Our robotics research group studies how people fly drones with their bodies, and builds its own equipment. We need a wearable upper-body control suit with which a seated pilot flies a fixed-wing drone by leaning, arms spread like wings.

1. Quantity: 20 suits a year, for our own experiments.
2. Control: leaning forward or back commands pitch; leaning sideways with a twist commands roll. Commands go out by radio, with no cable to the pilot.
3. Freedom: the pilot leans 40° forward, 30° back and 20° to each side, and twists 60° each way, singly and combined. Elbows bend from straight to 110°.
4. Arm relief: pilots tire within minutes. Carry the full weight of each arm, 1.86 to 6.56 kg, in level flight, and follow it from 40° to 120° from hanging.
5. Abuse: a pilot may lean on a lowered arm with 200 N. A limp forearm presses down with up to 72 N, 65 mm from the elbow.
6. Fit: one size for chests of 750 to 1,000 mm, upper arms of 250 to 320 mm and forearms of 200 to 270 mm.
7. Mass: 3 kg at most, as worn.
8. Changing pilots: adapt the suit to another arm weight without tools. The pilot must be able to free either arm from its support with the other hand.
9. Power: 12 hours on a charge, from a single 3.7 V cell, charged with our USB Micro-B leads.
10. Skin and sweat: whatever lies on the skin must wash, and metal touching it must meet EN 1811 for nickel release.
11. Cost: materials and bought-in work below 1,500 euros a suit.
12. Maker: our prototype workshop and its small sewing room. There is no money for moulds, and one technician assembles each suit with hand tools.

## Design

## What a spread arm weighs on the suit

The heaviest arm weighs 6.56 × 9.81 = 64 N. With its centre of mass about 0.245 m from the shoulder, it needs 15.8 N m in level flight. A limp forearm puts 72 N × 65 mm = 4.7 N m on the elbow. Leaning puts 200 N through the whole support.

## Sending that weight to the hips

| Choice | Options | Outcome |
|---|---|---|
| What holds the arm | Motor at each shoulder | Must hold 15.8 N m all day; two such drives and their battery would take much of the 1,500 euros and 3 kg. Loses |
| | Coil spring strut | To rise only from 75 to 100 N over 212 mm, it needs 636 mm of preload. Loses |
| | Gas spring strut | Nearly constant force, no power. Chosen |
| Where the load ends | Frame on the shoulders | Loads the spine that has to lean. Loses |
| | Belt at the hips | Chosen |
| What reads the pilot | Sensors on every joint | The arms carry no command. Loses |
| | One inertial sensor on the back | Chosen |

Each strut runs from a ball joint on the belt to a hinge under the upper arm.

## A stroke that no gas spring gives

The hip ball lies 428 mm from the shoulder. The hinge lies 219 mm along the arm and 74 mm below its axis, so 231 mm from the shoulder. Following the arm from 40° to 120° would take the strut from about 235 to 530 mm, a stroke of 295.

Connector, socket, rod guide, piston and tube end take about 89 mm, which leaves only 146 mm of stroke in a 235 mm strut. I choose a 241 mm tube with 212 mm of stroke. The strut runs from 301 to 513 mm and follows the arm from about 58° to 114°.

Level flight takes 408 mm, a full twist 508 and a full bank 488. A full bank with a full twist would take 544, so the upper strut tops out.

The strongest spring gives 75 N extended. In level flight the rod has entered by 105 mm and taken 2,060 of 16,980 mm³, so the force is 75 × 16,980 / 14,920 = 85 N. On a lever of 0.227 m that is about 19 N m: 15.8 for the arm, the rest for the support and the sleeve's elastic. Springs of 30, 45, 60 and 75 N cover the pilots, and a valve trims each. Each suit comes with a pair of each, every strut with its own block and socket; the 75 N pair is fitted.

## A hip joint that swings far enough

Bringing the hands together swings the socket 27° from square to its stud. Common steel ball joints allow about 18°, so I buy a nylon socket that swings 35° on a 10 mm steel ball. The stud points outward, 31° down and 10° forward.

At 200 N the 4.5 mm neck sees 200 × 8.5 / 8.95 = 190 MPa, which C45 steel bears. If the stud's hexagon doesn't seat firmly, the root of its thread takes the bending. An M5 would see 200 × 11 / 6.37 = 345 MPa, close to that steel's yield and too much under a leaning pilot, so the thread is M6, which sees 2,200 / 10.7 = 206 MPa. The stud screws into an M6 heat-set insert in a nylon hip plate, which is stitched to the belt. The edge pressure there is about 24 MPa.

## Letting go with the other hand

A plug hangs from the arm hinge and slides into a block on the gas spring. Its 18 mm key runs in an 18.2 mm slot; the flange takes the thrust, and two magnets draw the halves together across a 0.2 mm gap. An M4 wing screw stands 3 mm in the key, so under five turns free it. The pilot then draws the tube down against the spring. Should it slip from the hand, up to 100 N would shoot it at the armpit, so the gas spring has a throttled piston that lets it out slowly; how slowly, without holding back a rising arm, is to be tried. At the lower end the socket snaps off its ball once a spring band is lifted, so struts change without tools.

## An elbow that is never quite where the pilot's is

A fixed pivot would drag the cuffs, which creep by about 0.1 mm per degree: 11 mm over 110°. The pivot therefore rides on a 20 × 7 mm bar that slides 20 mm between PTFE-faced strips, with 0.2 mm of play. At least 36 mm of the bar stays in its guide.

- **Bar:** fully out, it carries 72 × 109 mm = 7.8 N m. Even if all of that reached its stop groove (131 mm³), it would see 60 MPa; 6061-T6 yields at about 240.
- **Bearings:** two 625s, 16.4 mm apart, take 4,680 / 16.4 = 285 N each, against a static rating of about 380.
- **Forearm plate's tongue:** 8 mm of solid ABS sees at most 4,680 / 214 = 22 MPa beside its bush, about half its strength. Its creep under a forearm that rests there for hours has to be tried.

## Soft parts that wash

The shirt is a thin knit with a zip. The leather vest and cuffs and the padded belt snap onto it with press studs, so it comes off for washing. The studs are tin plated and nickel-free, since some backs lie on the skin. Elastic tapes on the sleeves stretch with the arm. Lacing dials draw the cuffs in, and ladder locks set the chest straps. I buy a padded motorcycle belt: at 20 a year, sewing one costs more than it saves.

## Signal and power

The sensor sits on the vest's back over a plastic stiffener. A six-core, 4 mm lead hangs in a bow to the controller in the belt's pocket, where a slack loop takes up a forward bend. The pocket's open bottom gives access to the switch and charging socket. At 60 mA, a 1,000 mAh cell lasts 1,000 / 60 = 16.7 hours.

## Pieces without moulds

A 5,000 euro mould would add 250 euros to each of a year's suits, so every shape is cut, printed, milled or turned.

| Pieces | Material | Process and what it asks |
|---|---|---|
| Shirt, sleeves | Knit fabric, 1 mm | Cut flat with seam allowances, sewn |
| Vest, bands, cuffs | Leather, 2 mm (tongues 1.5) | Cut flat, eased or rolled |
| Straps, tapes, edgings, elastic panels | Webbing, tape or elastic, mostly 1 mm | Cut to length, or to a pattern where they curve two ways |
| Cushions; stiffener | Foam; PP | Cut; the sheet is bent hot |
| Arm plates, cases | ABS | Printed; plates lie flat, so bending runs along the layers |
| Hip plates | PA12 | Powder printed: curved all over, no supports |
| Slide, guide, plug, block | Aluminium 6061-T6 | Milled and anodised; pocket corners rounded for the cutter |
| Pin, axle, spacers | Stainless 303 | Turned from bar |
| Boards | FR4 | Etched and placed |

Gas springs, ball joints, clevises, bearings, dials and buckles are bought.

## Assembly and service

1. Sew shirt, vest and cuffs; fit the sensor to the vest, and hip plates, pocket and controller to the belt.
2. Press the bush into the forearm plate, put its tongue in the slide's fork, then add spacers, bearings and axle.
3. Lay the slide in its guide and screw the guide under the upper-arm plate. The screws have dry nylon patches, because liquid thread locker cracks ABS.
4. Pin the plug to the guide's lug, then fit cushions and cuffs.
5. Snap on the chosen struts, dress the pilot, join the connectors and turn in the wing screws.

## Check against the brief

| Need | Verdict |
|---|---|
| 1 Quantity | No piece of our own needs a mould, but 20 a year is a suit every 2.6 weeks, and the hours that one takes are still to be summed |
| 2 Control | Lean and twist: to be tested in flight. No cable leaves the suit: met. Radio: its module isn't in the model yet; it must be chosen to keep the suit within 60 mA, and its range tried |
| 3 Lean, twist | Singly, not shown for every pilot: the body drawn takes 508 of 513 mm, and a longer trunk takes more, for which the new strut needs room. Missed combined: full bank with full twist needs 544 of 513 mm, and the pilot lowers that arm by an estimated 9°; a full lean back on top of that needs about 612. Full bank with full forward lean needs about 293, but the strut shuts at 301. The strut must telescope in two stages, with its hinge nearer the shoulder; strokes, forces, the hip socket's swing, weight and price have to be worked out |
| 3 Elbow | Joint: met, with its stop at 130°. The soft cuffs touch earlier, so 110° on a thick arm is to be tried |
| 4 Arm weight in level flight | Not fully shown with the single-stage strut: 19.3 N m against 15.8 leaves 3.5 for the support's weight, the sleeve's elastic and the spring's tolerance, which have to be added up. The two-stage strut gets a shorter lever, so its spring must be stronger; still to be worked out |
| 4 Arm travel | Missed: 58° to 114°; shrugging and soft cuffs can't be counted on for the other 18° and 6°, so the two-stage strut has to cover them too |
| 5 Leaning, 200 N | To be tested, first at the hip stud's thread and its insert |
| 5 Limp forearm | To be tested: bent square, it rolls the plate and bends the 5 mm rod, by an estimated 112 MPa in level flight and 229 right out |
| 6 Fit | Upper arm 220 to 360 mm and forearm 180 to 300: met. The chest lets out to 1,100; its small end is to be tried on |
| 7 Mass | To be weighed; estimated at 2.4 to 2.5 kg with single-stage struts, to which the two-stage ones will add |
| 8 Changing, release | Changing struts: met in steps of 15 N, no tools, with the three lighter pairs that come with the suit besides the 75 N pair fitted; a finer trim takes a bleed screw or filling adapter at the valve. In level flight a step is 17 N × 0.227 m = 3.9 N m, so arms in between need smaller steps or a trim by hand. Release: to be tried, as the strongest spring resists with about 85 N in level flight and up to 100 N with the arm low; with the strut pushed home, that arm must first be raised a little. The two-stage strut's stronger spring will resist more, so release has to be tried with that one too |
| 9 Power | Met by calculation with a fresh cell: 16.7 hours. An aged cell is to be tested. Micro-B socket: met |
| 10 Skin | Shirt washes: met. Nickel release: to be tested, on the stud backs and the zip slider |
| 11 Cost | Not costed: the sum must be made before release, and the three lighter pairs of struts count toward it; the passive struts, bought belt and lack of moulds serve it |
| 12 Maker | Met: no moulds, hand assembly |

The support balances the arm only near level. At 58° the strongest spring gives 100 N × 0.222 m = 22 N m, against 13 for the heaviest arm. At 114° it gives 75 N × 0.190 m = 14 N m, about what the arm needs, with nothing left for the support and the sleeve's elastic. That stays open: the two-stage strut's lever and force must be chosen for both ends of the travel too. The bought belt also limits hips to 730 to 940 mm; the brief gives no hip sizes, so I have to ask for the pilots', and any outside that range need another belt.

The model that follows still has a single-stage strut, and the 20 suits wait for the new one. I let no pilot strap in before the throttled piston has been tried on the bench.

design.py (build123d, millimetres) builds the pieces and their assembly, and ends with product, the parts list, where each made piece names the folder of its shop programs. Its other words: bodies: what moves as one, the first standing still; joins: how the copies of a body hold; joints: a tree, each at 0 in the pose drawn; after: joints that move first; holds_by: the pair that keeps a setting, or hand, or load; stops: copies that meet at the end of a range; cables: drawn only; order: each copy with the way it comes from, and how far; show: about six seconds of the product at work; stands: false if it is held, hung or bolted down; mounted: what a wall, door or bench holds; hosted: borne by the machine named in part_of; slings: cloth or cord fast to two bodies; part_of: the larger machine; carries: the load of its use; yearly: how many are made in a year; spec: the ratings, loads, sizes and flows of such a product; drives: what moves each axis; tools: tool points with their payload. Part 1 of 3:

FILE: design.py
"""A soft upper-body suit that flies a drone by the lean of the torso, with a gas-sprung support under each arm."""

import math
from collections import namedtuple
from functools import cache, partial

from build123d import *


RIGHT, LEFT = -1, 1  # the wearer's sides, along x
SIDES = (RIGHT, LEFT)
FAR = 1000
UP = (Align.CENTER, Align.CENTER, Align.MIN)
DOWN = (Align.CENTER, Align.CENTER, Align.MAX)

# ---- Cloth. A lift is a layer's distance from the inner face of the shirt.
KNIT = 1
ELASTIC = 1
LEATHER = 2
WEBBING = 1
VEST_LIFT = KNIT + ELASTIC
TRIM_LIFT = VEST_LIFT + LEATHER
STRAP_W = 25
SEWN_END = 22
SEAM_LAP = 10
SEAM_GROOVE = (1.5, 0.3)  # a row of stitches: width and depth
FULLNESS = 2.5  # of the body's sections: 2 is an ellipse

# ---- Torso: level, half width, depth to the front, depth to the back, rise toward the back
WAIST_OVAL = (140, 98, 100)
TORSO = [
    (290, *WAIST_OVAL, 0), (320, *WAIST_OVAL, 0), (352, *WAIST_OVAL, 0), (384, *WAIST_OVAL, 0),
    (414, 161, 108, 100, 0.02), (456, 175, 118, 100, 0.07), (496, 182, 116, 100, 0.13), (530, 180, 107, 93, 0.2),
    (559, 166, 97, 79, 0.38), (579, 134, 91, 64, 0.54), (591, 100, 87, 55, 0.63), (602, 78, 85, 50, 0.68),
    (620, 71, 83, 48, 0.68), (638, 70, 82, 48, 0.68),
]
ARMHOLE_X = 153
OPENING = 0.2  # each front edge stands this far from the centre line
SIDE_SEAM_Y = -28
SHIRT_FRONT_TOP = 502
SHIRT_COLLAR_Z = 592
NECK_Z = 600  # the neckline lies in a plane that leans forward from here
NECK_SLOPE = 34
YOKE_SEAM = (-120, 488)  # y and z of the yoke's lower edge at the centre front
YOKE_DEPTH = 146  # from there over the collar bone
EDGING = 7
CHEST_PANEL = (148, -30, 325, SHIRT_FRONT_TOP)  # half width, rear edge, bottom, top
BACK_PANEL = (138, 32, 316, 570)  # half width, front edge, bottom, top
SHOULDER_TAB = (97, 146, -26, 545)  # inner and outer edge, front end, bottom
CLOSURE_TAB = (2, 27, 504, 529)
FLY_REACH = 20  # under the right yoke, where the stud closes it
STIFFENER = (90, 110)
BAND_Z = (310, 380)
BAND_END = 88  # degrees from the centre front
STRAP_Z = 344
BUCKLE_TURN = -16
SIDE_LOCK_TURN = 74
SIDE_STRAP_END = 138
STRAP_TAIL = ((7, 52), (4, 40), (12, 40), (15, 57), (14, 74), (11, 86))  # lift and turn: folded, it lets the chest out to 1100
SHOULDER_STRAP = ((104, 0, 512), (0.89, 0.3, -0.34))  # the middle of its arc, and the direction of its width
SHOULDER_STRAP_W = 20
SHOULDER_ARC = (-84, -32, 38)  # front end, ladder lock and rear end, in degrees from the top
YOKE_STUD = (-11, 520)
BAND_STUD = (-9, 321)  # it snaps the right band to a fly on the left one, outside the shirt and clear of its zip
BAND_FLY = (-13, 16, 16, 0.5)  # from and to, in degrees from the centre front; width and thickness
STRAP_KEEPER = (-43, 14, 54)  # turn, width and height
PIPING = 3
CHEST_SEAM = (86, 9)  # where it leaves the chest band, and its lean
CHEST_GAP = 4  # each chest panel ends this far from the centre line, under the fly
CHEST_FLY = (-3, 25)  # middle and width
ZIP = (12, 481)  # width of each tape, and the level of its top
ZIP_SLIDER = (14, 9, 2.5)
ZIP_PULL = (15, 5, 0.8)
BAND_EDGING = 6
BACK_EDGING_END = 114  # degrees from the centre front
BACK_STUDS = [(x, 330) for x in (-63, -21, 21, 63)] + [(side * x, z) for x, z in ((100, 530), (120, 508)) for side in SIDES]

# ---- Shirt between belt and chest band
HEM_Z = 155
BLOUSE = (9, 19)  # how far it bellies at the front and at the sides
FOLD = (2.2, 40)  # depth and spacing of its folds
PLACKET_W = 14
PLACKET_FOOT = 177  # on the belt's top edge

# ---- Belt
BELT_T = 5
BELT_Z = (50, 193)  # bottom and top at the side; at the spine its bottom edge dips to 0
BELT_RISE = 0.16  # of its top edge toward the back
BELT_OVALS = ((160, 106, 103), (148, 100, 103))  # inside, at its bottom and its top
FLAP = [(-116, 64), (62, 33), (56, 164), (-104, 174)]
FLAP_T = 4
FLAP_R = 36
FLAP_SEAM = ((-102, 122), (52, 100), 1.5, 1)  # the row of stitches along its middle: ends, width and depth
PULL_TABS = {RIGHT: [(-134, 72), (-112, 66), (-94, 166), (-118, 174)], LEFT: [(66, 66), (90, 68), (84, 168), (62, 166)]}
HIP_PLATE = (110, 88, 3)
HIP_AT = (14, 110)  # y and z of its middle
HIP_WEDGE = (17, 32, 60, 118, 172)  # height, half width, foot, crest and top; it stands over the ball, so the strut passes at either side
HIP_HEM = 13
HIP_COVER_FOOT = 105  # it ends above the ball stud
HIP_STITCHES = (5, 12)  # from the edge, and apart
STITCH_HOLE = 2
HIP_BALL = (186, 27, 80)
HIP_STUD_TILT, HIP_STUD_RAKE = 31, 10  # down and forward: a full bank or twist takes 25 degrees of the socket's swing, the hands together 27
HIP_STUD_THREAD = 10
HIP_INSERT_D = 8  # the hole for an M6 heat-set insert; its knurl, 8.7 across, melts into the wall and is left off
HIP_INSERT_DEPTH = HIP_STUD_THREAD + 1.5
HIP_INSERT_LEAD = 0.4
HIP_BOSS_D = 15
POCKET = (80, 80, 184)
KEEPER = (31, 12, 18)  # the two straps that the case stands in: place, width, and what is sewn down at each end
BELT_STUDS = [(side * x, z) for x, z in ((43, 195), (115, 189)) for side in SIDES]

# ---- Pose: raised from the side, swung forward, bent at the elbow
WAIST_CENTRE = (0, 45, 235)  # in the spine
SHOULDER = (200, -20, 505)  # 289 from the elbow
POSE = {RIGHT: (57, 34.5, 42), LEFT: (55.5, 47.5, 37)}
FLYING = dict.fromkeys(SIDES, (85, 10, 8))

# ---- Ranges, from that pose
WAIST_RANGE = {"tilt": [-20, 20], "lean": [-40, 30], "turn": [-60, 60]}
HIP_SWING = 35  # of the socket each way from square to its stud
HIP_TURN = [-80, 80]
ROD_SPIN = [-90, 90]
HINGE_RANGE = [-55, 28]
ELBOW_RANGE = 130  # from straight
ELBOW_CREEP = 0.1  # mm that the slide takes up for a degree of bend

# ---- Cuffs: length, radius over the sleeve at the near and the far end, place of the dial and the way that the lace runs from it
Cuff = namedtuple("Cuff", "length near far dial way")
UPPER = Cuff(130, 39.5, 39.5, 100, -1)
FORE = Cuff(125, 37.5, 30.5, 34, 1)
UPPER_AT = 109  # from the shoulder
FORE_AT = 28  # from the elbow
TONGUE = 1.5
INSIDE_LIFT = TONGUE + ELASTIC  # the elastic, the studs' backs and the posts' heads lie between tongue and shell, so the tongue slides under them
SHELL_LIFT = INSIDE_LIFT + LEATHER
BINDING = (7, 1)  # width of the tape, and how far it stands past the leather
# Degrees from the top of the arm toward its front: the tongue's tail, the flap's edge, the tongue's lace guides, the edges of elastic and shell, the tab's studs.
# The dial draws the guides up to the flap, for a girth of 220, or 180 on the forearm; let out to 360, or 300, 9 mm of the tail still lie under the flap.
Turns = namedtuple("Turns", "tail flap guide elastic shell tab")
TURNS = {UPPER: Turns(-177, -5, 38, 54, 97, 123), FORE: Turns(-170, -13, 46, 64, 104, 131)}
TAIL = (74, -3)  # the upper tongue's tail is narrow, to pass the sleeve's studs: its width, and its root from the flap's edge
FLAP_EDGE_TURN, FLAP_GUIDE_TURN, DIAL_TURN = -5, -14, -38  # from the flap's edge
GUIDE_FROM_DIAL = 10
LACE_PITCH = 21
LACE_D = 0.7
LACE_OVER = ((-1, SHELL_LIFT + 1.7), (23, TONGUE + 2.3))  # turn from the flap's edge, and lift, where it crosses the edging and the tongue
TAPE_W = 16
TAPE_TURN = 75
SLEEVE_SEAM = (0.42, 1.5)  # station of the cross seam at the shoulder tape's end, and how far it draws the knit in
ELBOW_SEAM = 2  # beyond the middle between the cuffs
SLEEVE_STUDS = {UPPER: [(22, -60), (22, -90)], FORE: [(23, 113), (107, 113)]}  # x and turn; the forearm's lie beyond the reach of its tongue
LOOP = (30, 10, 2.5, 5)  # an elastic loop: length, width, rise, and what is sewn down at each end
CUFF_LOOPS = {UPPER: [(23, -75), (23, 105), (107, 105)], FORE: [(23, 113)]}  # x and turn
TAB_W = 20
TAB_AT = {UPPER: 111, FORE: 78}
DIAL_BASE = (40, 32, 2)
DIAL_D = 27
DIAL_H = (5, 7)  # housing, knob
GUIDE = (5, 1.6, 7, 3.2)  # radius and bore of the lace's channel, radius and height of its housing
GUIDE_FLANGE = (10, 0.8, 0.3)  # radius, thickness, and depth of the groove that the stitches go through

# ---- Upper-arm plate: x runs to the hand from its far end, z up from its underside
CUSHION = 3
PLATE = (143, 56, 14.5)
PLATE_FLOOR = 5.5
PLATE_R = UPPER.near + SHELL_LIFT + CUSHION
PLATE_END = 146  # from the near end of the cuff
PLATE_TAPER = (7, 55)
PLATE_POSTS = (-78, -124)
UPPER_CUSHION = (92, 64)  # length, degrees
TAB_SLOT = (19.6, 2)  # the tab is threaded through the plate at each side of the guide: from the middle, and width
SCREW_SEAT = (3.4, 7.6, 4.5)  # for the guide's screws: hole, counterbore, and what is left under the head

# ---- Slide guide with the hinge lug
RAIL = (64, 36, 10.5)
RAIL_TAIL = 7
RAIL_CORNER_R = 3.5
CHANNEL = (57, 20.3, 7.8)  # bond line, floor liner, slide and its play; it runs back to the tail
RAIL_SCREWS = [(x, y) for x in (-8, -50) for y in (-14, 14)]
STOP_AT = -26  # the slide's groove stays inside the guide
STOP_D = 4
STOP_H = 3.5
LUG_AT = -36
LUG = (13, 4.8)
LUG_DROP = 21
LUG_ROOT_R = 3.5
PIN_D = 5
LUG_BUSH = (PIN_D, 7, LUG[1])  # hardened: it bears the pin's edge pressure when a bent forearm rolls the plate
LUG_SEAT = (LUG_BUSH[1] - 0.02, 0.3)  # a press fit, and its lead-in

# ---- Slide and elbow
TRAVEL = 10  # each way
ELBOW_OUT = 34
SLIDE = (80, 20, 7)  # 36 to 56 of it lie in the guide; the heaviest forearm bends it with 48 MPa at the mouth
LINER = (53, SLIDE[1], 0.5)  # steel-backed PTFE strip on the channel's floor: at a friction of 0.08 a resting forearm slides with 12 N
LINER_BOND = 0.1
SLIDE_PLAY = (CHANNEL[2] - LINER_BOND - LINER[2] - SLIDE[2]) / 2  # 0.1 at each face. The roof liner is clamped on the guide's milled top, so the print sets none of it
SLIDE_END_R = 4
SLIDE_NECK_R = 6
STOP_GROOVE = (5, 3.3)  # width and depth
FORK_HEEL_R = 4
FORK_R = 14
FORK_BACK = 22.5
FORK_ROOT_R = 1
FORK_THROAT = 16.5
CHEEK = 6.4
FORK_GAP = 8.6
FORK_H = 2 * CHEEK + FORK_GAP
BEARING = (5, 16, 5)  # 625
BEARING_SEAT = BEARING[1] - 0.01  # a light press fit, M7; the upper bearing stands on its lip and carries the forearm
BEARING_FLOAT = 0.5  # the lower one stays clear of its lip: a flat drift on both rings presses it in until it meets the spacer
LOWER_SEAT_DEPTH = BEARING[2] + BEARING_FLOAT
SEAT_CHAMFER = 0.4
BEARING_RACE = 8.5
BEARING_LIP_D = 14
TONGUE_NECK = (6, 23)  # inside and outside the bend; the inside meets the fork at full flexion
TONGUE_NECK_R = 8
TONGUE_RELIEF = (23, 4)  # radius, and that of its root
TONGUE_PLAY = 0.3
TONGUE_BUSH = (BEARING[0], 8, FORK_GAP - 2 * TONGUE_PLAY)  # the axle's screw clamps this, and not the ABS
FORE_PLATE = (118, 50, CHEEK + FORK_GAP - TONGUE_PLAY)
FORE_TAPER = (28, 2)  # where it starts, and the thickness at the tip
FORE_POSTS = (48, 78)
FORE_CUSHION = (36, 94, 36)  # from, to, width
BUSH_SEAT = TONGUE_BUSH[1] - 0.07
SPACER = (8, CHEEK - BEARING[2] + TONGUE_PLAY)
SPACER_FLANGE = (13.5, 1.5)  # spreads the forearm's moment over the tongue
SPACER_BORE = BEARING[0] + 0.1
AXLE_SHANK = BEARING[0] - 0.01
AXLE_CHAMFER = 0.3
AXLE_HEAD = (8, 1.2)
AXLE_L = FORK_H - 0.6
AXLE_KEY = (2.5, 2.5, 3.5)  # hexagon socket: across flats, its depth, and that of its pilot hole
AXLE_THREAD = 8
POST = (5, 10, 9.5, 1)  # barrel and head of a binding post

# ---- Connector: z runs from the hinge down the strut, x toward the shoulder. With the wing screw slack the spring keeps it seated, and its stud
# keeps it centred; the other hand then draws the tube down and lets it run out
CLEVIS = (10, 5, 10, 20, 9)  # DIN 71752 G5 x 10: square, slot, slot's floor, length, shank
CLEVIS_SQUARE_END = 12
PIN_SHANK = PIN_D - 0.05
PIN_CHAMFER = 0.4
PIN_HEAD = (8, 1.5)
PIN_GROOVE = (4, 0.8)  # for a DIN 6799 clip
PIN_GRIP = CLEVIS[0] + 0.2
PIN_L = PIN_GRIP + PIN_GROOVE[1] + 1.5
BLOCK = (32, 26)
BLOCK_R = 3
BLOCK_CHAMFER = 2
PLUG_Z = (11, 18, 32)  # top, underside of the flange, tip
KEY_W = 18
KEY_PLAY = 0.1
KEY_LEAD = 1
KEY_FLOOR = PLUG_Z[2] + 0.2  # the thrust goes from the flange into the cheeks, past the magnets
CLEVIS_POCKET = (10.2, 13.6, 3.4, 1.8)  # across, along, depth, corner
CLEVIS_BORES = (CLEVIS[4] + 0.2, 5.5, 9.8)  # for the shank, the screw and its head
CLEVIS_SCREW_Z = 23
LOCK_Z = 25.5
BLOCK_END = 48
TUBE_SEAT = (12.1, 6)
TUBE_Z = BLOCK_END - TUBE_SEAT[1]
LOCK_HOLE = 4.2
MAGNET = (6, 12, 3)  # a ring: the gas spring's stud passes through both, and the hexagon key through the plug's
MAGNET_SEAT = MAGNET[1] + 0.2
# DIN 316: thread, length, across and height of the wings. It faces the elbow, clear of the plate; its tip stands 3 in the key,
# so under five turns free the strut, and it stays in its cheek. It is shorter than one through both cheeks
WING_SCREW = (4, 10, 20, 10.5)

# ---- Gas spring and ball joint
TUBE = (12, 241)
ROD_D = 5  # nitrided; the heaviest forearm, limp and bent square, bends it with 112 MPa in level flight and 229 right out
STROKE = 212  # hinge to ball is 301 to 513: with the arms spread a full twist takes 508, a full bank 488
ROD_SHUT = 2  # what shows of the rod when it is pushed home
ROD_THREAD = (4, 6)
TUBE_STUD = (5, 15)  # 5 of it stand free in the block's slot, for the bleed screw or the filling adapter
PISTON = (10, 8)  # its throttle, a fine bore, is left off
TUBE_ENDS = (5, 16)  # end plug and rod guide
SEAL = (3, 13, 0.7)  # thickness, depth from the tube's end, and grip on the rod
VALVE = (2, 1, 2.5)  # in the tube's stud: bore, pin, and how deep they are open
BALL_D = 10  # on an M6 stud: the root of an M5 would come close to yield under a leaning pilot
BALL_NECK = 4.5
BALL_RISE = 11
SOCKET = (14, 16, 8)  # head, reach from the ball's middle, shank
SOCKET_RIM = 2.3  # past the ball's middle: it meets the neck just beyond the swing
SOCKET_MOUTH = 9.7  # the unfilled nylon snaps over the greased ball by hand
SOCKET_BAND = (0.5, 3, 1.8, 50)  # spring steel, which holds the rim shut until it is lifted: thickness, width, reach past the ball's middle, half its gap in degrees
STRUT_SHUT = TUBE_Z + TUBE[1] + ROD_SHUT + SOCKET[1]
# A strut is chosen for the pilot, at 30, 45, 60 or 75 N, and changed without tools, with its block, at the connector and the socket's band; its valve trims it.
# This is the strongest: in level flight its 85 N on a lever of 0.227 m give 19.3 N m, 15.8 for the heaviest arm, the rest for the support and the sleeve's elastic.
STRUT_NEWTONS = 75
ARM_KG = 6.56  # the heaviest
STRUT_LOAD = 110
LEANING_LOAD = 200  # on a strut that is pushed home
FOREARM_LOAD = (72, 65)  # newtons, and their distance from the elbow

# ---- Small hardware
STUD_RING = (5.5, 10, 1.2)
STUD_PRONG = (0.3, 1)
STUD_BACK = 0.8
BUCKLE = (49, 31, 8, 31)  # side-release, 25 mm: length, width, thickness, socket
BUCKLE_BAR = 3.2
BUCKLE_SLOT = 3.5
LOCK_X = (-16, 18)
LOCK_BARS = (-14.5, -8.3, -2)  # the sewn strap's, a tie, and the one that grips
LOCK_BAR_D = 3
LOCK_RISE = 2.2

# ---- Electronics: board, screw holes, underside of the board
Case = namedtuple("Case", "board holes deck rim")
SENSOR = Case((26, 32), ((0, -12), (0, 12)), 7, 14)
CONTROLLER = Case((76, 46), tuple((x, y) for x in (-33, 33) for y in (-18, 18)), 8.5, 15.5)
WALL = 1.6
BOARD_T = 1.6
BOARD_PLAY = 1
BOARD_HOLE = 2.7
BOSS_D = 5.6
LID_SEAT = 3  # from the board to the screw's head
SEW_FLANGE = (5, 1.2)
SENSOR_Z = 450
CONTROLLER_Z = 96
CELL = (52, 34, 5)  # 503450
BOARD_NOTCH = (14, 14)  # for the cell's leads
GRIP_NOTCH = (3, 13)
GH = (1.25, 4.5, 4, 4.25)  # JST GH: pitch, width beyond the pins, depth, height
GH_PLUG = 3  # what stands out of the socket
SENSOR_SOCKET = (3.5, 0, 0)  # mouth, and the way it faces
LEAD_SOCKET = (-16, -13.5, -90)  # the controller's +y points down: only the sealed lead enters from above, and its windows drain
CELL_SOCKET = (23.2, 0, 0)
USB_AT = (8, 23)
SWITCH = (8.6, 4.4, 4.4)  # body: along its travel, deep, high
SWITCH_LEVER = (2, 6, 1.5, 2)  # width, reach, height, travel
SWITCH_LEGS = (8.2, 1.5)  # the holes for its frame: apart, and across
SWITCH_AT = (-12, 22.8)  # its face; the lever stands 3.2 out of the case
LAMPS_AT = [(x, 20.5) for x in (-3, 20)]  # on and linked; charging, or cell low
LAMP_HOLE = 2
LIGHT_PIPE = (LAMP_HOLE + 0.04, 5.5, 2.8, 0.4)  # shank and head
LEAD_D = 4  # six cores in one jacket
LEAD_GRIP = (7, 11, 2, 6)  # strain relief moulded on the lead: neck, flanges, their thickness, tail
LEAD_BOW = ((-62, 118, 390), (-50, 122, 255))
LEAD_LOOP = (14, 38, 150)  # radius, reach and lower run of the slack in the pocket, which a full forward bend takes up


def sin(degrees):
    return math.sin(math.radians(degrees))


def cos(degrees):
    return math.cos(math.radians(degrees))


def ease(t):
    t = min(max(t, 0), 1)
    return t * t * (3 - 2 * t)


def steps(first, last, count):
    return tuple(first + (last - first) * k / count for k in range(count + 1))


def at(place, x=0, y=0, z=0):
    return (place * Pos(x, y, z)).position


def toward(place, x=0, y=0, z=0):
    return (at(place, x, y, z) - place.position).normalized()


def frame(origin, along, normal):
    normal = Vector(normal).normalized()
    return Location(Plane(origin, x_dir=Vector(along) - normal * normal.dot(Vector(along)), z_dir=normal))


@cache
def on_cuff(cuff, side, x, turn, lift):
    """A place on a cuff, with z pointing out of it."""
    taper = math.degrees(math.atan((cuff.near - cuff.far) / cuff.length))
    return Rot(side * turn, 0, 0) * Pos(x, 0, cuff.near + (cuff.far - cuff.near) * x / cuff.length + lift) * Rot(0, taper, 0)


class Arm:
    """Where the links of one arm support lie, for a pose of the arm and a place of the chest."""

    def __init__(self, side, pose, chest=Location()):
        raised, swung, self.bend = pose
        self.side = side
        self.shoulder, self.ball = (at(place, side * x, y, z) for place, (x, y, z) in ((chest, SHOULDER), (Location(), HIP_BALL)))
        along = toward(chest, side * sin(raised) * cos(swung), -sin(raised) * sin(swung), -cos(raised))
        rise = self.shoulder - self.ball
        self.upper = frame(self.shoulder, along, rise - along * rise.dot(along)) * Pos(UPPER_AT, 0, 0)
        self.plate = self.upper * Pos(PLATE_END, 0, -PLATE_R - PLATE_FLOOR)
        self.guide = self.plate * Pos(0, 0, -LINER[2])
        self.elbow = self.guide * Pos(ELBOW_OUT, 0, -SLIDE_PLAY)
        self.forearm = self.elbow * Rot(0, 0, -side * self.bend)
        self.fore = self.forearm * Pos(FORE_AT, 0, CUSHION) * Rot(180, 0, 0) * on_cuff(FORE, side, 0, 180, SHELL_LIFT).inverse()
        self.cuffs = {UPPER: self.upper, FORE: self.fore}
        hinge = at(self.guide, LUG_AT, 0, -LUG_DROP)
        self.strut = frame(hinge, -along, self.ball - hinge)
        self.length = (self.ball - hinge).length
        out = Vector(side * cos(HIP_STUD_TILT) * cos(HIP_STUD_RAKE), -cos(HIP_STUD_TILT) * sin(HIP_STUD_RAKE), -sin(HIP_STUD_TILT))
        self.stud = frame(self.ball, (0, 1, 0), out) * Pos(0, 0, -BALL_RISE)
        down = toward(self.strut, z=1)
        self.socket = frame(self.ball, -down, out - down * out.dot(down))

    def on(self, cuff, x, turn, lift):
        return self.cuffs[cuff] * on_cuff(cuff, self.side, x, turn, lift)


ARM = {side: Arm(side, POSE[side]) for side in SIDES}
ARMS = list(ARM.values())


# ---- The body's shapes, over which the cloth is blocked. Each is a surface of a station along it and a turn round it.
Form = namedtuple("Form", "surface stations turns")


def oval(turn, half, front, back):
    """A point of a level section, in degrees from the centre front toward the left side."""
    s, c = sin(turn), cos(turn)
    r = (abs(s) ** FULLNESS + abs(c) ** FULLNESS) ** (-1 / FULLNESS)
    return half * r * s, -(front if c > 0 else back) * r * c


def flowing(rows, station):
    """The row at a station between two rows, on curves that never overshoot them."""
    k = min(max(int(station), 0), len(rows) - 2)
    t = station - k

    def slope(i, column):
        before, after = (rows[j + 1][column] - rows[j][column] for j in (max(i - 1, 0), min(i, len(rows) - 2)))
        return 2 * before * after / (before + after) if before * after > 0 else 0

    return [a + (b - a) * t * t * (3 - 2 * t) + t * (1 - t) * ((1 - t) * slope(k, c) - t * slope(k + 1, c)) for c, (a, b) in enumerate(zip(rows[k], rows[k + 1]))]


def torso(station, turn):
    level, half, front, back, rise = flowing(TORSO, station)
    x, y = oval(turn, half, front, back)
    return Vector(x, y, level + rise * y)


def belt_oval(z):
    return [a + (b - a) * (z - BELT_Z[0]) / (BELT_Z[1] - BELT_Z[0]) for a, b in zip(*BELT_OVALS)]


def belt(z, turn, out=0):
    return Vector(*oval(turn, *(size + out for size in belt_oval(z))), z)


def waist(z, turn):
    """The shirt between belt and chest band: it bellies over the belt, in folds that hang from the sides."""
    low = BELT_Z[1] + BELT_RISE * belt(BELT_Z[1], turn).Y
    t = min(max((z - low) / (BAND_Z[0] - low), 0), 1)
    belly = ease(t / 0.36) * ease((1 - t) / 0.62)
    wave = sin(360 * (z - 62 * sin(turn) ** 2 + 9 * sin(turn) + 5 * sin(3 * turn)) / FOLD[1])
    out = belly * (BLOUSE[0] + (BLOUSE[1] - BLOUSE[0]) * sin(turn) ** 2 + FOLD[0] * wave * (0.35 + abs(sin(2 * turn))))
    sizes = [a - KNIT + (b - a + KNIT) * ease(t) + out for a, b in zip(belt_oval(min(z, low)), WAIST_OVAL)]
    return Vector(*oval(turn, *sizes), z)


def hip(z, turn):
    """The side of the belt with the load plate and its wedge on it."""
    point = belt(z, turn, BELT_T)
    height, half, foot, crest, top = HIP_WEDGE
    plate = ease((HIP_PLATE[0] / 2 + HIP_HEM - abs(point.Y - HIP_AT[0])) / HIP_HEM) * ease((HIP_PLATE[1] / 2 + HIP_HEM - abs(z - HIP_AT[1])) / HIP_HEM)
    wedge = ease(1 - abs(point.Y - HIP_BALL[1]) / half) * ease((z - foot) / (crest - foot)) * ease((top - z) / (top - crest))
    return point + Vector(math.copysign(HIP_PLATE[2] * plate + height * wedge, turn), 0, 0)


def case_size(case):
    return [size + 2 * (BOARD_PLAY + WALL) for size in case.board]


def pocket(z, turn):
    """The back of the belt with the controller's case on it."""
    point = belt(z, turn, BELT_T)
    wide, face = case_size(CONTROLLER)[0], BELT_OVALS[0][2] + BELT_T + CONTROLLER.rim + WALL
    return point + Vector(0, (face - point.Y) * ease((POCKET[0] - 4 - abs(point.X)) / (POCKET[0] - 4 - wide / 2)), 0)


def between(start, leaving, end, arriving, t):
    """A point of a smooth curve that leaves and arrives along two directions."""
    reach = (end - start).length
    return start + (end - start) * (t * t * (3 - 2 * t)) + (leaving * (1 - t) - arriving * t) * (reach * t * (1 - t))


@cache
def armhole():
    """The middle of the left armhole, and its radius at each degree from the top toward the front."""
    edge = section(former(TORSO_FORM, 0), Plane.YZ.offset(ARMHOLE_X), mode=Mode.PRIVATE).face().outer_wire()
    middle = edge.bounding_box().center()
    spokes = [(math.degrees(math.atan2(middle.Y - p.Y, p.Z - middle.Z)), (p - middle).length) for p in edge.positions(steps(0, 1, 900))]
    return middle, [min(spokes, key=lambda spoke: abs(math.remainder(spoke[0] - turn, 360)))[1] for turn in range(361)]


def sleeve_cap(side, station, turn):
    """From the armhole (0) to the upper cuff (1), and on into it."""
    arm, (middle, radii), turn = ARM[side], armhole(), side * turn
    whole, part = divmod(turn % 360, 1)
    r = radii[int(whole) % 360] * (1 - part) + radii[int(whole) % 360 + 1] * part
    root = Vector(side * ARMHOLE_X, middle.Y - r * sin(turn), middle.Z + r * cos(turn))
    end, along = arm.on(UPPER, 0, turn, -KNIT), toward(arm.upper, x=1)
    leaving = (Vector(side, 0, 0) * (1 + 0.6 * cos(turn)) + (end.position - root).normalized() + Vector(0, 0, 0.25 * (1 - cos(turn)))).normalized()
    if station < 0:
        return root + leaving * (station * UPPER.length / 2 / abs(leaving.X))
    if station > 1:
        return end.position + along * ((station - 1) * UPPER.length)
    crease = 0.6 * FOLD[0] * sin(180 * station) ** 2 * sin(6 * turn + 200 * station)
    seam = SLEEVE_SEAM[1] * max(1 - abs(station - SLEEVE_SEAM[0]) * 12, 0)
    return between(root, leaving, end.position, along, station) + toward(end, z=1) * (crease - seam)


def sleeve(side, station, turn):
    """From inside the upper cuff, round the elbow (0 to 1) and into the forearm cuff."""
    arm, turn = ARM[side], side * turn
    start, end = arm.on(UPPER, UPPER.length, turn, -KNIT), arm.on(FORE, 0, turn, -KNIT)
    if station < 0:
        return arm.on(UPPER, UPPER.length * (1 + station), turn, -KNIT).position
    if station > 1:
        return arm.on(FORE, FORE.length * (station - 1), turn, -KNIT).position
    belly = sin(180 * station) ** 2 * (1.5 - 1.5 * sin(turn) + 0.3 * FOLD[0] * sin(5 * turn + 120 * station))
    return between(start.position, toward(start, x=1), end.position, toward(end, x=1), station) + (toward(start, z=1) + toward(end, z=1)) * (belly / 2)


def round_from(seam, count):
    """Turns all round, from one edge of a seam to the other."""
    return steps(seam + 0.02, seam + 359.98, count)


TORSO_FORM = Form(torso, steps(0, len(TORSO) - 1, 3 * (len(TORSO) - 1)), round_from(0, 48))
WAIST_FORM = Form(waist, steps(HEM_Z - 15, BAND_Z[0] + 15, 37), round_from(-180, 72))
BELT_FORM = Form(belt, steps(-10, 230, 8), round_from(0, 48))
FLAP_FORM = BELT_FORM._replace(turns=steps(-90, 90, 24))
HIP_FORM = {side: Form(hip, steps(40, 190, 34), steps(*sorted((side * 42, side * 150)), 44)) for side in SIDES}
POCKET_FORM = Form(pocket, steps(60, 204, 8), steps(138, 222, 48))
CAP_FORM = {side: Form(partial(sleeve_cap, side), (-0.16, -0.08, *steps(0, 1, 12), *steps(1.08, 1.8, 8)), round_from(-side * 135, 40)) for side in SIDES}
SLEEVE_FORM = {side: Form(partial(sleeve, side), (*steps(-0.9, -0.08, 9), *steps(0, 1, 8), *steps(1.08, 1.32, 3)), round_from(-side * 135, 32)) for side in SIDES}


@cache
def spot(form, station, turn):
    """A point of a form, and its normal."""
    here = form.surface(station, turn)
    return here, (form.surface(station, turn + 1) - form.surface(station, turn - 1)).cross(form.surface(station + 0.02, turn) - here).normalized()


def ring(form, station, lift):
    """Points round a form, lift outside it; the first and the last ring stay flat."""
    points, normals = zip(*(spot(form, station, turn) for turn in form.turns))
    if station in (form.stations[0], form.stations[-1]):
        axis = (points[len(points) // 3] - points[0]).cross(points[2 * len(points) // 3] - points[0]).normalized()
        normals = [(out - axis * out.dot(axis)).normalized() for out in normals]
    return [point + out * lift for point, out in zip(points, normals)]


def curve(points):
    return Edge.make_spline(points, parameters=list(range(len(points))))


@cache
def former(form, lift):
    """The solid whose side stands lift outside the form."""
    rings, middle = [ring(form, station, lift) for station in form.stations], len(form.turns) // 2
    if form.turns[-1] - form.turns[0] > 359:
        return Solid.make_loft([Wire([curve(points[:middle + 1]), curve([*points[middle:-1], points[0]])]) for points in rings])
    return Solid.make_loft([Wire([curve(points), Edge.make_line(points[-1], points[0])]) for points in rings])


@cache
def layer(form, lift, thickness):
    """A sheet of cloth all over the form."""
    rings = [(ring(form, station, lift), ring(form, station, lift + thickness)[::-1]) for station in form.stations]
    return Solid.make_loft([Wire([curve(inner), Edge.make_line(inner[-1], outer[0]), curve(outer), Edge.make_line(outer[-1], inner[0])]) for inner, outer in rings])


def leaves(form, lift, origin, way):
    """Where a line from inside a form leaves it, and the normal there."""
    return max(former(form, lift).find_intersection_points(Axis(origin, way)), key=lambda hit: hit[0].dot(Vector(way)))


def on_torso(origin, way, lift):
    point, out = leaves(TORSO_FORM, 0, origin, way)
    return point + out * lift, out


def torso_seat(x, z, way, lift):
    point, out = on_torso((x, 0, z), (0, way, 0), lift)
    return frame(point, (1, 0, 0), out)


# ---- Shaped panels: a layer over a form, trimmed square in a frame of its own. Each is cut flat with its seam allowance and eased over a dress form;
# it is drawn as worn, from seam line to seam line
# Their edges lie in planes, and the shirt has cross seams under the chest band, the yoke and the cuffs
Panel = namedtuple("Panel", "form lift thickness place x y z pull")
ALL = (-FAR, FAR)
NECK = frame((0, 0, NECK_Z), (1, 0, 0), (0, -sin(NECK_SLOPE), cos(NECK_SLOPE)))
YOKE_FROM = at(NECK.inverse(), 0, *YOKE_SEAM).Y
YOKE_SPAN = (YOKE_FROM, YOKE_FROM + YOKE_DEPTH)
YOKE_SEAT = torso_seat(*YOKE_STUD, -1, TRIM_LIFT)
BAND_SEAT = torso_seat(*BAND_STUD, -1, TRIM_LIFT)
BAND_GRIP = LEATHER + BAND_FLY[3]
BACK_SEATS = [torso_seat(x, z, 1, TRIM_LIFT) for x, z in BACK_STUDS]
BELT_SEATS = [frame(point + out * BELT_T, (1, 0, 0), out) for x, z in BELT_STUDS for point, out in [leaves(BELT_FORM, 0, (x, 0, z), (0, 1, 0))]]


def half(side, inner, outer):
    return tuple(sorted((side * inner, side * outer)))


def blocked(panel, seam=None):
    """A seam is a row of stitches where the xy plane of that place crosses the panel."""
    back, (wide, deep) = panel.place.inverse(), SEAM_GROOVE
    with BuildPart() as cloth:
        add(layer(panel.form, panel.lift, panel.thickness).moved(back))
        with Locations((panel.x[0], panel.y[0], panel.z[0])):
            Box(*(high - low for low, high in (panel.x, panel.y, panel.z)), align=Align.MIN, mode=Mode.INTERSECT)
        if seam:
            with BuildPart(mode=Mode.SUBTRACT):
                add(layer(panel.form, panel.lift + panel.thickness - deep, panel.thickness).moved(back))
                with Locations(back * seam):
                    Box(FAR, FAR, wide, mode=Mode.INTERSECT)
    return cloth.part


def shirt_front(side):
    return Panel(TORSO_FORM, 0, KNIT, Location(), half(side, OPENING, ARMHOLE_X), (-FAR, SIDE_SEAM_Y), (BAND_Z[0], SHIRT_FRONT_TOP), "-Y")


def shirt_back():
    return Panel(TORSO_FORM, 0, KNIT, Location(), (-ARMHOLE_X, ARMHOLE_X), (SIDE_SEAM_Y, FAR), (BAND_Z[0], SHIRT_COLLAR_Z), "+Y")


def shirt_yoke(side):
    return Panel(TORSO_FORM, -KNIT, KNIT, NECK, half(side, OPENING, ARMHOLE_X), YOKE_SPAN, (-110, -3), "+Z")


def shirt_waist(side):
    return Panel(WAIST_FORM, 0, KNIT, Location(), half(side, 0, FAR), ALL, (HEM_Z, BAND_Z[0]), "+X" if side == LEFT else "-X")


def cap(side):
    along = toward(ARM[side].upper, x=1)
    place = frame(at(ARM[side].upper, 0.36 * UPPER.length), (1, 0, 0), (0, along.Y, along.Z))
    return Panel(CAP_FORM[side], 0, KNIT, place, half(side, ARMHOLE_X - abs(place.position.X), FAR), ALL, (-FAR, 0), "+Z")


def elbow_sleeve(side):
    place = ARM[side].fore * Rot(0, 90, 0)
    return Panel(SLEEVE_FORM[side], 0, KNIT, place, ALL, ALL, (at(place.inverse() * ARM[side].upper, 0.56 * UPPER.length).Z, BINDING[0]), "+Z")


def chest_panel(side):
    wide, rear, bottom, top = CHEST_PANEL
    return Panel(TORSO_FORM, KNIT, ELASTIC, Location(), half(side, CHEST_GAP, wide), (-FAR, rear), (bottom + 5, top), "-Y")


def yoke(side):
    return Panel(TORSO_FORM, VEST_LIFT, LEATHER, NECK, half(side, OPENING, ARMHOLE_X), YOKE_SPAN, (-110, 0), "+Z")


def neck_edging(side):
    return Panel(TORSO_FORM, TRIM_LIFT, WEBBING, NECK, half(side, OPENING, SHOULDER_TAB[0] - 1), (YOKE_SPAN[0], YOKE_SPAN[1] - 12), (-3.5, 0), "+Z")


def armhole_edging(side):
    return Panel(TORSO_FORM, TRIM_LIFT, WEBBING, NECK, half(side, ARMHOLE_X - EDGING, ARMHOLE_X), YOKE_SPAN, (-110, 0), "+Z")


def yoke_piping(side):
    return Panel(TORSO_FORM, TRIM_LIFT, WEBBING, NECK, half(side, OPENING, ARMHOLE_X - EDGING), (YOKE_SPAN[0], YOKE_SPAN[0] + PIPING), (-110, 0), "+Z")


def back_armhole_edging(side):
    wide, front, _, _ = BACK_PANEL
    return Panel(TORSO_FORM, TRIM_LIFT, WEBBING, Location(), half(side, wide - EDGING, wide), (front, FAR), (BAND_Z[1], SHOULDER_TAB[3]), "+Y")


def back_neck_edging():
    _, front, _, top = BACK_PANEL
    return Panel(TORSO_FORM, TRIM_LIFT, WEBBING, Location(), (-SHOULDER_TAB[0], SHOULDER_TAB[0]), (front, FAR), (top - EDGING, top), "+Y")


def vest_back():
    wide, front, bottom, top = BACK_PANEL
    return Panel(TORSO_FORM, VEST_LIFT, LEATHER, Location(), (-wide, wide), (front, FAR), (bottom, top), "+Y")


def shoulder_tab(side):
    inner, outer, front, bottom = SHOULDER_TAB
    return Panel(TORSO_FORM, TRIM_LIFT, LEATHER, Location(), half(side, inner, outer), (front, FAR), (bottom, FAR), "+Z")


def hip_cover(side):
    reach = HIP_PLATE[0] / 2 + HIP_HEM
    return Panel(HIP_FORM[side], 0, ELASTIC, Location(), half(side, 0, FAR), (HIP_AT[0] - reach, HIP_AT[0] + reach), (HIP_COVER_FOOT, HIP_WEDGE[4] + 4),
        "+X" if side == LEFT else "-X")


def belt_pocket():
    return Panel(POCKET_FORM, 0, ELASTIC, Location(), (-POCKET[0], POCKET[0]), (0, FAR), POCKET[1:], "+Y")


def make_shirt_front(side):
    return blocked(shirt_front(side))


def make_shirt_back():
    return blocked(shirt_back())


def make_shirt_yoke(side):
    return blocked(shirt_yoke(side))


def make_shirt_waist(side):
    return blocked(shirt_waist(side))


def make_sleeve_cap(side):
    return blocked(cap(side))


def make_elbow_sleeve(side):
    start, end = ARM[side].upper * Pos(UPPER.length, 0, 0), ARM[side].fore
    middle = Plane((start.position + end.position) / 2, z_dir=toward(start, x=1) + toward(end, x=1))
    return blocked(elbow_sleeve(side), Location(middle.offset(ELBOW_SEAM)))


def make_chest_panel(side):
    return blocked(chest_panel(side), Pos(side * CHEST_SEAM[0], 0, BAND_Z[1]) * Rot(0, 90 + side * CHEST_SEAM[1], 0))


def make_yoke(side):
    return blocked(yoke(side))


def make_neck_edging(side):
    return blocked(neck_edging(side))


def make_armhole_edging(side):
    return blocked(armhole_edging(side))


def make_yoke_piping(side):
    return blocked(yoke_piping(side))


def make_back_armhole_edging(side):
    return blocked(back_armhole_edging(side))


def make_back_neck_edging():
    return blocked(back_neck_edging())


def make_vest_back():
    return blocked(vest_back())


def make_shoulder_tab(side):
    return blocked(shoulder_tab(side))


def make_hip_cover(side):
    return blocked(hip_cover(side))


def make_pocket():
    return blocked(belt_pocket())


# ---- Straps and bands: cut flat and bent along a path of corner points. Their width runs along z.
Strap = namedtuple("Strap", "path thickness width")
Corner = namedtuple("Corner", "start middle end radius angle")


def corners(strap):
    """Each corner of the path, as round as its two legs allow."""
    path, out = [Vector(p.X, p.Y) for p in strap.path], []
    for before, point, after in zip(path, path[1:], path[2:]):
        arriving, leaving = (point - before).normalized(), (after - point).normalized()
        angle = math.atan2(arriving.cross(leaving).Z, arriving.dot(leaving))
        if abs(angle) > 0.005:
            leg = (min((point - before).length, (after - point).length) - 1.1 * strap.thickness) / 2
            radius = leg / math.tan(abs(angle) / 2)
            middle = point + (leaving - arriving).normalized() * (math.hypot(leg, radius) - radius)
            out.append(Corner(point - arriving * leg, middle, point + leaving * leg, radius, math.degrees(angle)))
    return path[0], out, path[-1]


def bent(strap):
    first, bends, last = corners(strap)
    ends = [first, *(point for bend in bends for point in (bend.start, bend.end)), last]
    sideways = [Vector(0, 0, 1).cross(b - a).normalized() * (strap.thickness / 2) for a, b in zip(ends[::2], ends[1::2])]
    with BuildPart() as band:
        with BuildSketch():
            with BuildLine():
                for way in (1, -1):
                    for a, b, out in zip(ends[::2], ends[1::2], sideways):
                        Line(a + out * way, b + out * way)
                    for bend, before, after in zip(bends, sideways, sideways[1:]):
                        ThreePointArc(bend.start + before * way, bend.middle + (before + after).normalized() * (way * strap.thickness / 2), bend.end + after * way)
                Line(first + sideways[0], first - sideways[0])
                Line(last + sideways[-1], last - sideways[-1])
            make_face()
        extrude(amount=strap.width / 2, both=True)
    return band.part


def hug(line, first, last, count):
    """Corner points of a strap that lies on a curve."""
    h = (last - first) / count / 2
    return [line(t) * 2 - (line(t - h) + line(t + h)) / 2 for t in steps(first, last, count)]


def round_bar(place, x, way, low, high):
    """Corner points of a strap that comes along way, goes under a bar at x, round it and back on top of itself."""
    reach = (BUCKLE_BAR + WEBBING) / 2 + 0.1
    return [at(place, x + way * reach, 0, low), at(place, x + way * reach, 0, high), at(place, x - way * reach, 0, high),
        at(place, x - way * reach, 0, low + WEBBING)]


def doubled(before, loop, length):
    """The loop round a bar, with its end laid back on the strap that came from before, to be sewn down."""
    way = (before - loop[0]).normalized()
    out = loop[1] - loop[0]
    return [*loop, loop[0] + way * length + (out - way * out.dot(way)).normalized() * (1.05 * WEBBING)]


def round_lock(place, bar, way):
    return round_bar(place, LOCK_BARS[bar], way, WEBBING / 2 - LOCK_RISE, LOCK_BAR_D + WEBBING / 2 + 0.15)


def girth(lift, turn):
    """A point of the level curve that stands lift outside the torso at the chest band."""
    before, point, after = (Vector(*oval(t, *WAIST_OVAL)) for t in (turn - 0.5, turn, turn + 0.5))
    return point + (after - before).cross(Vector(0, 0, 1)).normalized() * lift


def girth_seat(turn, way, lift):
    return frame(girth(lift, turn), (girth(0, turn + 0.5) - girth(0, turn - 0.5)) * way, girth(1, turn) - girth(0, turn))


BAND_PLACE = Pos(0, 0, sum(BAND_Z) / 2)
STRAP_PLACE = Pos(0, 0, STRAP_Z)
BUCKLE_SEAT = girth_seat(BUCKLE_TURN, -1, TRIM_LIFT + 0.3)
SIDE_LOCK = {side: girth_seat(side * SIDE_LOCK_TURN, -side, TRIM_LIFT + LOCK_RISE) for side in SIDES}
SHOULDER_PLACE = frame(SHOULDER_STRAP[0], (0, 1, 0), SHOULDER_STRAP[1])


@cache
def over_shoulder(lift, angle):
    """A point of the left shoulder in the plane of its strap, in degrees from the top toward the back."""
    way = toward(SHOULDER_PLACE, sin(angle), cos(angle))
    reach = max((on_torso(at(SHOULDER_PLACE, z=z), way, lift)[0] - SHOULDER_PLACE.position).dot(way) for z in (-0.3 * SHOULDER_STRAP_W, 0.3 * SHOULDER_STRAP_W))
    return Vector(sin(angle), cos(angle)) * reach


def shoulder_lock():
    point, ahead, behind = (over_shoulder(TRIM_LIFT + LEATHER + LOCK_RISE, SHOULDER_ARC[1] + turn) for turn in (0, -4, 4))
    return frame(point, ahead - behind, (ahead - behind).cross(Vector(0, 0, 1)))


def shoulder_place(side):
    """The plane of a shoulder strap; both sides take the same straps."""
    origin, x, y = SHOULDER_PLACE.position, toward(SHOULDER_PLACE, x=1), toward(SHOULDER_PLACE, y=1)
    origin, x, y = (Vector(side * v.X, v.Y, v.Z) for v in (origin, x, y))
    return frame(origin, x, x.cross(y))


def chest_band(side):
    return Strap(hug(partial(girth, VEST_LIFT + LEATHER / 2), side * 0.2, side * BAND_END, 8), LEATHER, BAND_Z[1] - BAND_Z[0])


def chest_strap(side):
    """From the buckle, through the ladder lock at the side, to a loose tail."""
    length, _, thick, socket = BUCKLE
    bar = length - socket - BUCKLE_BAR / 2 if side == RIGHT else BUCKLE_BAR / 2 - socket
    lying, lock = partial(girth, TRIM_LIFT + WEBBING / 2), SIDE_LOCK[side]
    first = BUCKLE_TURN + (-19 if side == RIGHT else 22)
    loop = round_bar(BUCKLE_SEAT, bar, side, WEBBING / 2, 0.78 * thick + WEBBING / 2)
    run = hug(lying, first, side * (SIDE_LOCK_TURN - 16), 2 if side == RIGHT else 4)
    tail = [at(lock, 20, 0, -0.7), *(girth(TRIM_LIFT + lift, side * turn) for lift, turn in STRAP_TAIL)]
    return Strap([*doubled(run[0], loop, SEWN_END)[::-1], *run, *round_lock(lock, 2, -1), *tail], WEBBING, STRAP_W)


def side_strap():
    """The elastic from the vest's back to the left ladder lock; the right one is the same, turned over."""
    run = hug(partial(girth, TRIM_LIFT + WEBBING / 2), SIDE_STRAP_END, SIDE_LOCK_TURN + 26, 3)
    return Strap([*run, *doubled(run[-1], round_lock(SIDE_LOCK[LEFT], 0, 1), SEWN_END)], ELASTIC, STRAP_W)


def front_shoulder_strap():
    front, lock, _ = SHOULDER_ARC
    run = hug(partial(over_shoulder, TRIM_LIFT + WEBBING / 2), front, lock - 26, 3)
    tail = hug(partial(over_shoulder, TRIM_LIFT + 2.5 * WEBBING), lock - 26, front + 9, 2)
    return Strap([*run, *round_lock(shoulder_lock(), 2, -1), *tail], WEBBING, SHOULDER_STRAP_W)


def rear_shoulder_strap():
    _, lock, rear = SHOULDER_ARC
    lift = TRIM_LIFT + LEATHER + WEBBING / 2
    run = hug(partial(over_shoulder, lift), rear, lock + 34, 3)
    return Strap([*run, *doubled(run[-1], round_lock(shoulder_lock(), 0, 1), SEWN_END)], WEBBING, SHOULDER_STRAP_W)


def stiffener():
    def back(x):
        return on_torso((x, 0, SENSOR_Z), (0, 1, 0), KNIT + ELASTIC / 2)[0]

    return Strap(hug(back, -STIFFENER[0] / 2, STIFFENER[0] / 2, 4), ELASTIC, STIFFENER[1])


def upright(x):
    """The plane of a strap that runs up the body at x."""
    return frame((x, 0, 0), (0, 1, 0), (1, 0, 0))


def up_chest(x, lift, thickness, levels, width, count):
    def front(z):
        point = on_torso((x, 0, z), (0, -1, 0), lift + thickness / 2)[0]
        return Vector(point.Y, point.Z)

    return Strap(hug(front, *levels, count), thickness, width)


def up_waist(lift, thickness, bottom, width):
    def front(z):
        point, out = spot(WAIST_FORM, z, 0)
        return Vector(point.Y, z) + Vector(out.Y, out.Z) * (lift + thickness / 2)

    return Strap(hug(front, bottom, BAND_Z[0], 20), thickness, width)


def placket():
    """It is sewn to the right front, and lies over the zip."""
    return up_waist(KNIT, KNIT, PLACKET_FOOT, PLACKET_W)


def chest_fly():
    """Hook tape, sewn to the right chest panel; it closes the vest on the left panel's loop face."""
    return up_chest(CHEST_FLY[0], VEST_LIFT, WEBBING, (BAND_Z[1] + 0.5, ZIP[1] + 1), CHEST_FLY[1], 10)


CLOSURE_X = sum(CLOSURE_TAB[:2]) / 2
FLY_X = (CLOSURE_TAB[1] - FLY_REACH) / 2
ZIP_X = OPENING + ZIP[0] / 2


def closure_tab():
    return up_chest(CLOSURE_X, TRIM_LIFT, WEBBING, CLOSURE_TAB[2:], CLOSURE_TAB[1] - CLOSURE_TAB[0], 4)


def yoke_fly():
    return up_chest(FLY_X, 0, LEATHER, CLOSURE_TAB[2:], CLOSURE_TAB[1] + FLY_REACH, 3)


def band_fly():
    first, last, wide, thick = BAND_FLY
    return Strap(hug(partial(girth, VEST_LIFT - thick / 2), first, last, 3), thick, wide)


def arch(length, width, rise, sewn):
    """A loop of webbing along x, sewn down at both ends on y = 0."""
    foot, low = length / 2 - sewn, WEBBING / 2
    side = [Vector(length / 2, low), Vector(foot, low), Vector(foot - 2 * rise, low + rise)]
    return Strap([*(Vector(-p.X, p.Y) for p in side), *side[::-1]], WEBBING, width)


def elastic_loop():
    return arch(*LOOP)


def strap_keeper():
    """On the right chest band, over its strap."""
    _, wide, high = STRAP_KEEPER
    return arch(high, wide, LOOP[2], SEAM_LAP - 1)


def band_edging():
    """Along the top and the bottom of each chest band."""
    return Strap(hug(partial(girth, TRIM_LIFT + WEBBING / 2), 0.2, BAND_END, 8), WEBBING, BAND_EDGING)


def back_edging():
    """Along the bottom of the vest's back."""
    return Strap(hug(partial(girth, TRIM_LIFT + WEBBING / 2), BACK_EDGING_END, 360 - BACK_EDGING_END, 12), WEBBING, BAND_EDGING)

def keeper():
    """From the pocket's lower edge, under the controller's case, and down the belt."""
    x, _, sewn = KEEPER
    face, foot = CONTROLLER_PLACE.position.Y + CONTROLLER.rim + WALL + ELASTIC + WEBBING / 2, CONTROLLER_Z - case_size(CONTROLLER)[1] / 2 - WEBBING / 2
    root, end = (leaves(BELT_FORM, BELT_T, (x, 0, z), (0, 1, 0))[0].Y + WEBBING / 2 for z in (foot, foot - sewn))
    turn = 4.4 * WEBBING
    return Strap([Vector(face, POCKET[1] + sewn), Vector(face, foot + turn), Vector(face, foot), Vector(root + turn, foot), Vector(root, foot),
        Vector(end, foot - sewn)], WEBBING, KEEPER[1])


# The sleeves' tapes are knitted elastic that goes to 2.5 times its length, sewn to the shirt alone. They are at rest with the arm down and bent,
# as drawn, and stretch with the knit: to 1.5 times in level flight, and to 1.8 with the strut right out.
TapeRun = namedtuple("TapeRun", "form turn stations")


def shoulder_tape(side):
    return TapeRun(CAP_FORM[side], side * TAPE_TURN, (SLEEVE_SEAM[0], 0.995))


def underarm_tape(side):
    return TapeRun(CAP_FORM[side], side * 176, (0.02, 0.85))


def elbow_tape(side):
    return TapeRun(SLEEVE_FORM[side], side * TAPE_TURN, (0, 1))


@cache
def tape_place(run):
    """Its x runs from one end of the tape to the other, and its y out of the sleeve."""
    start, end = (run.form.surface(station, run.turn) for station in run.stations)
    across = sum(((end - start).cross(spot(run.form, station, run.turn)[1]) for station in steps(*run.stations, 4)), Vector())
    return frame(start, end - start, across)


@cache
def tape(run):
    place, span = tape_place(run), (run.form.surface(run.stations[1], run.turn) - run.form.surface(run.stations[0], run.turn)).length

    def over(x):
        tops = [leaves(run.form, KNIT + ELASTIC / 2, at(place, x, 0, z), toward(place, y=1))[0] for z in (-0.35 * TAPE_W, 0, 0.35 * TAPE_W)]
        return Vector(x, max(at(place.inverse(), *top).Y for top in tops))

    return Strap([over(x) for x in steps(0, span, 7)], ELASTIC, TAPE_W)


ROUND_CUFF = Rot(0, 90, 0)  # the plane of a strap that goes round a cuff


def round_cuff(cuff, x, turn, lift):
    return at(ROUND_CUFF.inverse() * Pos(-x, 0, 0) * on_cuff(cuff, LEFT, x, turn, lift))


def binding_at(cuff, end):
    return abs(end * cuff.length - BINDING[0] / 2)


def binding(cuff, end):  # the tape is folded over the cuff's edge; its inner leg is left off
    """From under the flap it climbs over tongue, elastic and shell, so that its ends slide past each other as the dial draws the cuff in."""
    turns = TURNS[cuff]

    def over(turn):
        lift = TONGUE + ELASTIC * ease(1 + (turn - turns.elastic) / 24) + LEATHER * ease(1 + (turn - turns.shell) / 30)
        return round_cuff(cuff, binding_at(cuff, end), turn, lift + WEBBING / 2)

    first, last = turns.flap + TAIL[1], turns.flap + 360
    return Strap([over(first), *hug(over, first, last, 20)[1:-1], over(last)], WEBBING, BINDING[0])


def cuff_tab(cuff):
    """The strap that snaps a plate to its cuff: it goes round the edges of the upper-arm plate and up through its slots, and right round the forearm plate."""
    def point(turn, lift):
        return round_cuff(cuff, TAB_AT[cuff], turn, SHELL_LIFT + lift)

    side = [point(TURNS[cuff].tab - 11, 0.8 * WEBBING), point(TURNS[cuff].tab + 10, 0.8 * WEBBING)]
    if cuff == UPPER:
        under, slot = PLATE_R + PLATE_FLOOR + WEBBING, -TAB_SLOT[0]
        side += [Vector(under - 8, -PLATE[1] / 2 - WEBBING), Vector(under, slot - 4.4), Vector(under, slot), Vector(under - 13.6, slot),
            point(165, CUSHION - WEBBING), point(175, CUSHION - WEBBING)]
    else:
        under = point(180, 0).X + CUSHION + fore_thickness(FORE_AT + TAB_AT[FORE] - TAB_W / 2) + WEBBING / 2 + 0.3
        edge = FORE_PLATE[1] / 2 + 2 * WEBBING
        side += [Vector(under - 9, -edge), Vector(under, -edge), Vector(under, -edge + 6)]
    return Strap([*side, *(Vector(p.X, -p.Y) for p in side[::-1])], WEBBING, TAB_W)


def make_chest_band(side):
    return bent(chest_band(side))


def make_chest_strap(side):
    return bent(chest_strap(side))


def make_side_strap():
    return bent(side_strap())


def make_front_shoulder_strap():
    return bent(front_shoulder_strap())


def make_rear_shoulder_strap():
    return bent(rear_shoulder_strap())


def make_stiffener():
    return bent(stiffener())


def make_cuff_tab(cuff):
    return bent(cuff_tab(cuff))


def make_placket():
    return bent(placket())


def make_chest_fly():
    return bent(chest_fly())


def make_closure_tab():
    return bent(closure_tab())


def make_yoke_fly():
    return bent(yoke_fly())


def make_band_fly():
    return bent(band_fly())


def make_elastic_loop():
    return bent(elastic_loop())


def make_strap_keeper():
    return bent(strap_keeper())


def make_binding(cuff, end):
    return bent(binding(cuff, end))


def make_band_edging():
    return bent(band_edging())


def make_back_edging():
    return bent(back_edging())


def make_keeper():
    return bent(keeper())


def make_shoulder_tape(side):
    return bent(tape(shoulder_tape(side)))


def make_underarm_tape(side):
    return bent(tape(underarm_tape(side)))


def make_elbow_tape(side):
    return bent(tape(elbow_tape(side)))


# ---- The shirt's open-end zip, bought. Each side is drawn as one length in the chest and one in the waist, without teeth
def make_zip_top():
    return bent(up_chest(0, -KNIT, KNIT, (BAND_Z[0], ZIP[1]), ZIP[0], 18))


def make_zip_foot():
    return bent(up_waist(-KNIT, KNIT, HEM_Z, ZIP[0]))


def make_zip_slider():
    (long, wide, thick), (reach, across, sheet) = ZIP_SLIDER, ZIP_PULL
    with BuildPart() as slider:
        with BuildSketch(Plane.XY.offset(-KNIT)):
            RectangleRounded(wide, long, 3)
        extrude(amount=-thick)
        Box(2 * OPENING, across, 2 * KNIT)
        with BuildSketch(Plane.XY.offset(KNIT)):
            with Locations((0, (across - reach) / 2)):
                RectangleRounded(across, reach, 2)
        extrude(amount=sheet)
    return slider.part


# ---- Cuffs: flat pieces rolled about x. The angles run from +z toward -y.
Wrap = namedtuple("Wrap", "x radii thickness arc holes slots", defaults=((), ()))


def cuff_wrap(cuff, x, lift, thickness, arc, holes=()):
    return Wrap(x, tuple(at(on_cuff(cuff, LEFT, end, 0, lift)).Z for end in x), thickness, arc, holes)


def under_bindings(cuff):
    return BINDING[1], cuff.length - BINDING[1]


def lap(cuff):
    """The degrees by which the elastic laps tongue and shell."""
    return math.ceil(math.degrees(SEAM_LAP / (cuff.far + TONGUE)))


def tongue_arc(cuff):
    return TURNS[cuff].tail, TURNS[cuff].elastic + lap(cuff)


def insert_arc(cuff):
    return TURNS[cuff].elastic, TURNS[cuff].shell + lap(cuff)


def post_places(cuff):
    return [PLATE_END + x for x in PLATE_POSTS] if cuff == UPPER else [(x - FORE_AT) * cuff.length / math.hypot(cuff.length, cuff.near - cuff.far)
        for x in FORE_POSTS]


def cuff_shell(cuff, side):
    holes = [(x, 180, POST[0] + 0.4) for x in post_places(cuff)]
    first, last = TURNS[cuff].shell, TURNS[cuff].flap + 360
    return cuff_wrap(cuff, under_bindings(cuff), INSIDE_LIFT, LEATHER, (first, last) if side == LEFT else (360 - last, 360 - first), holes)


def centred(arc):
    return (arc[0] - arc[1]) / 2, (arc[1] - arc[0]) / 2


def cuff_tongue(cuff):
    """The upper one's tail is cut back at both sides, so that it serves the right arm turned end for end."""
    wrap, turns = cuff_wrap(cuff, under_bindings(cuff), 0, TONGUE, centred(tongue_arc(cuff))), TURNS[cuff]
    return wrap._replace(slots=[(x, cuff.length - TAIL[0], turns.flap + TAIL[1] - turns.tail) for x in (0, cuff.length)]) if cuff == UPPER else wrap


def cuff_insert(cuff):
    return cuff_wrap(cuff, under_bindings(cuff), TONGUE, ELASTIC, centred(insert_arc(cuff)))


# Like the shirt's other panels, the sleeve's two plain lengths are cut with a seam allowance all round, and drawn as sewn
def forearm_sleeve():
    return cuff_wrap(FORE, (BINDING[0], FORE.length), -KNIT, KNIT, (-180, 180))


def upper_sleeve():
    """The sleeve's middle length: the cap laps over one end and the elbow over the other."""
    return cuff_wrap(UPPER, (0, UPPER.length), -2 * KNIT, KNIT, (-180, 180))
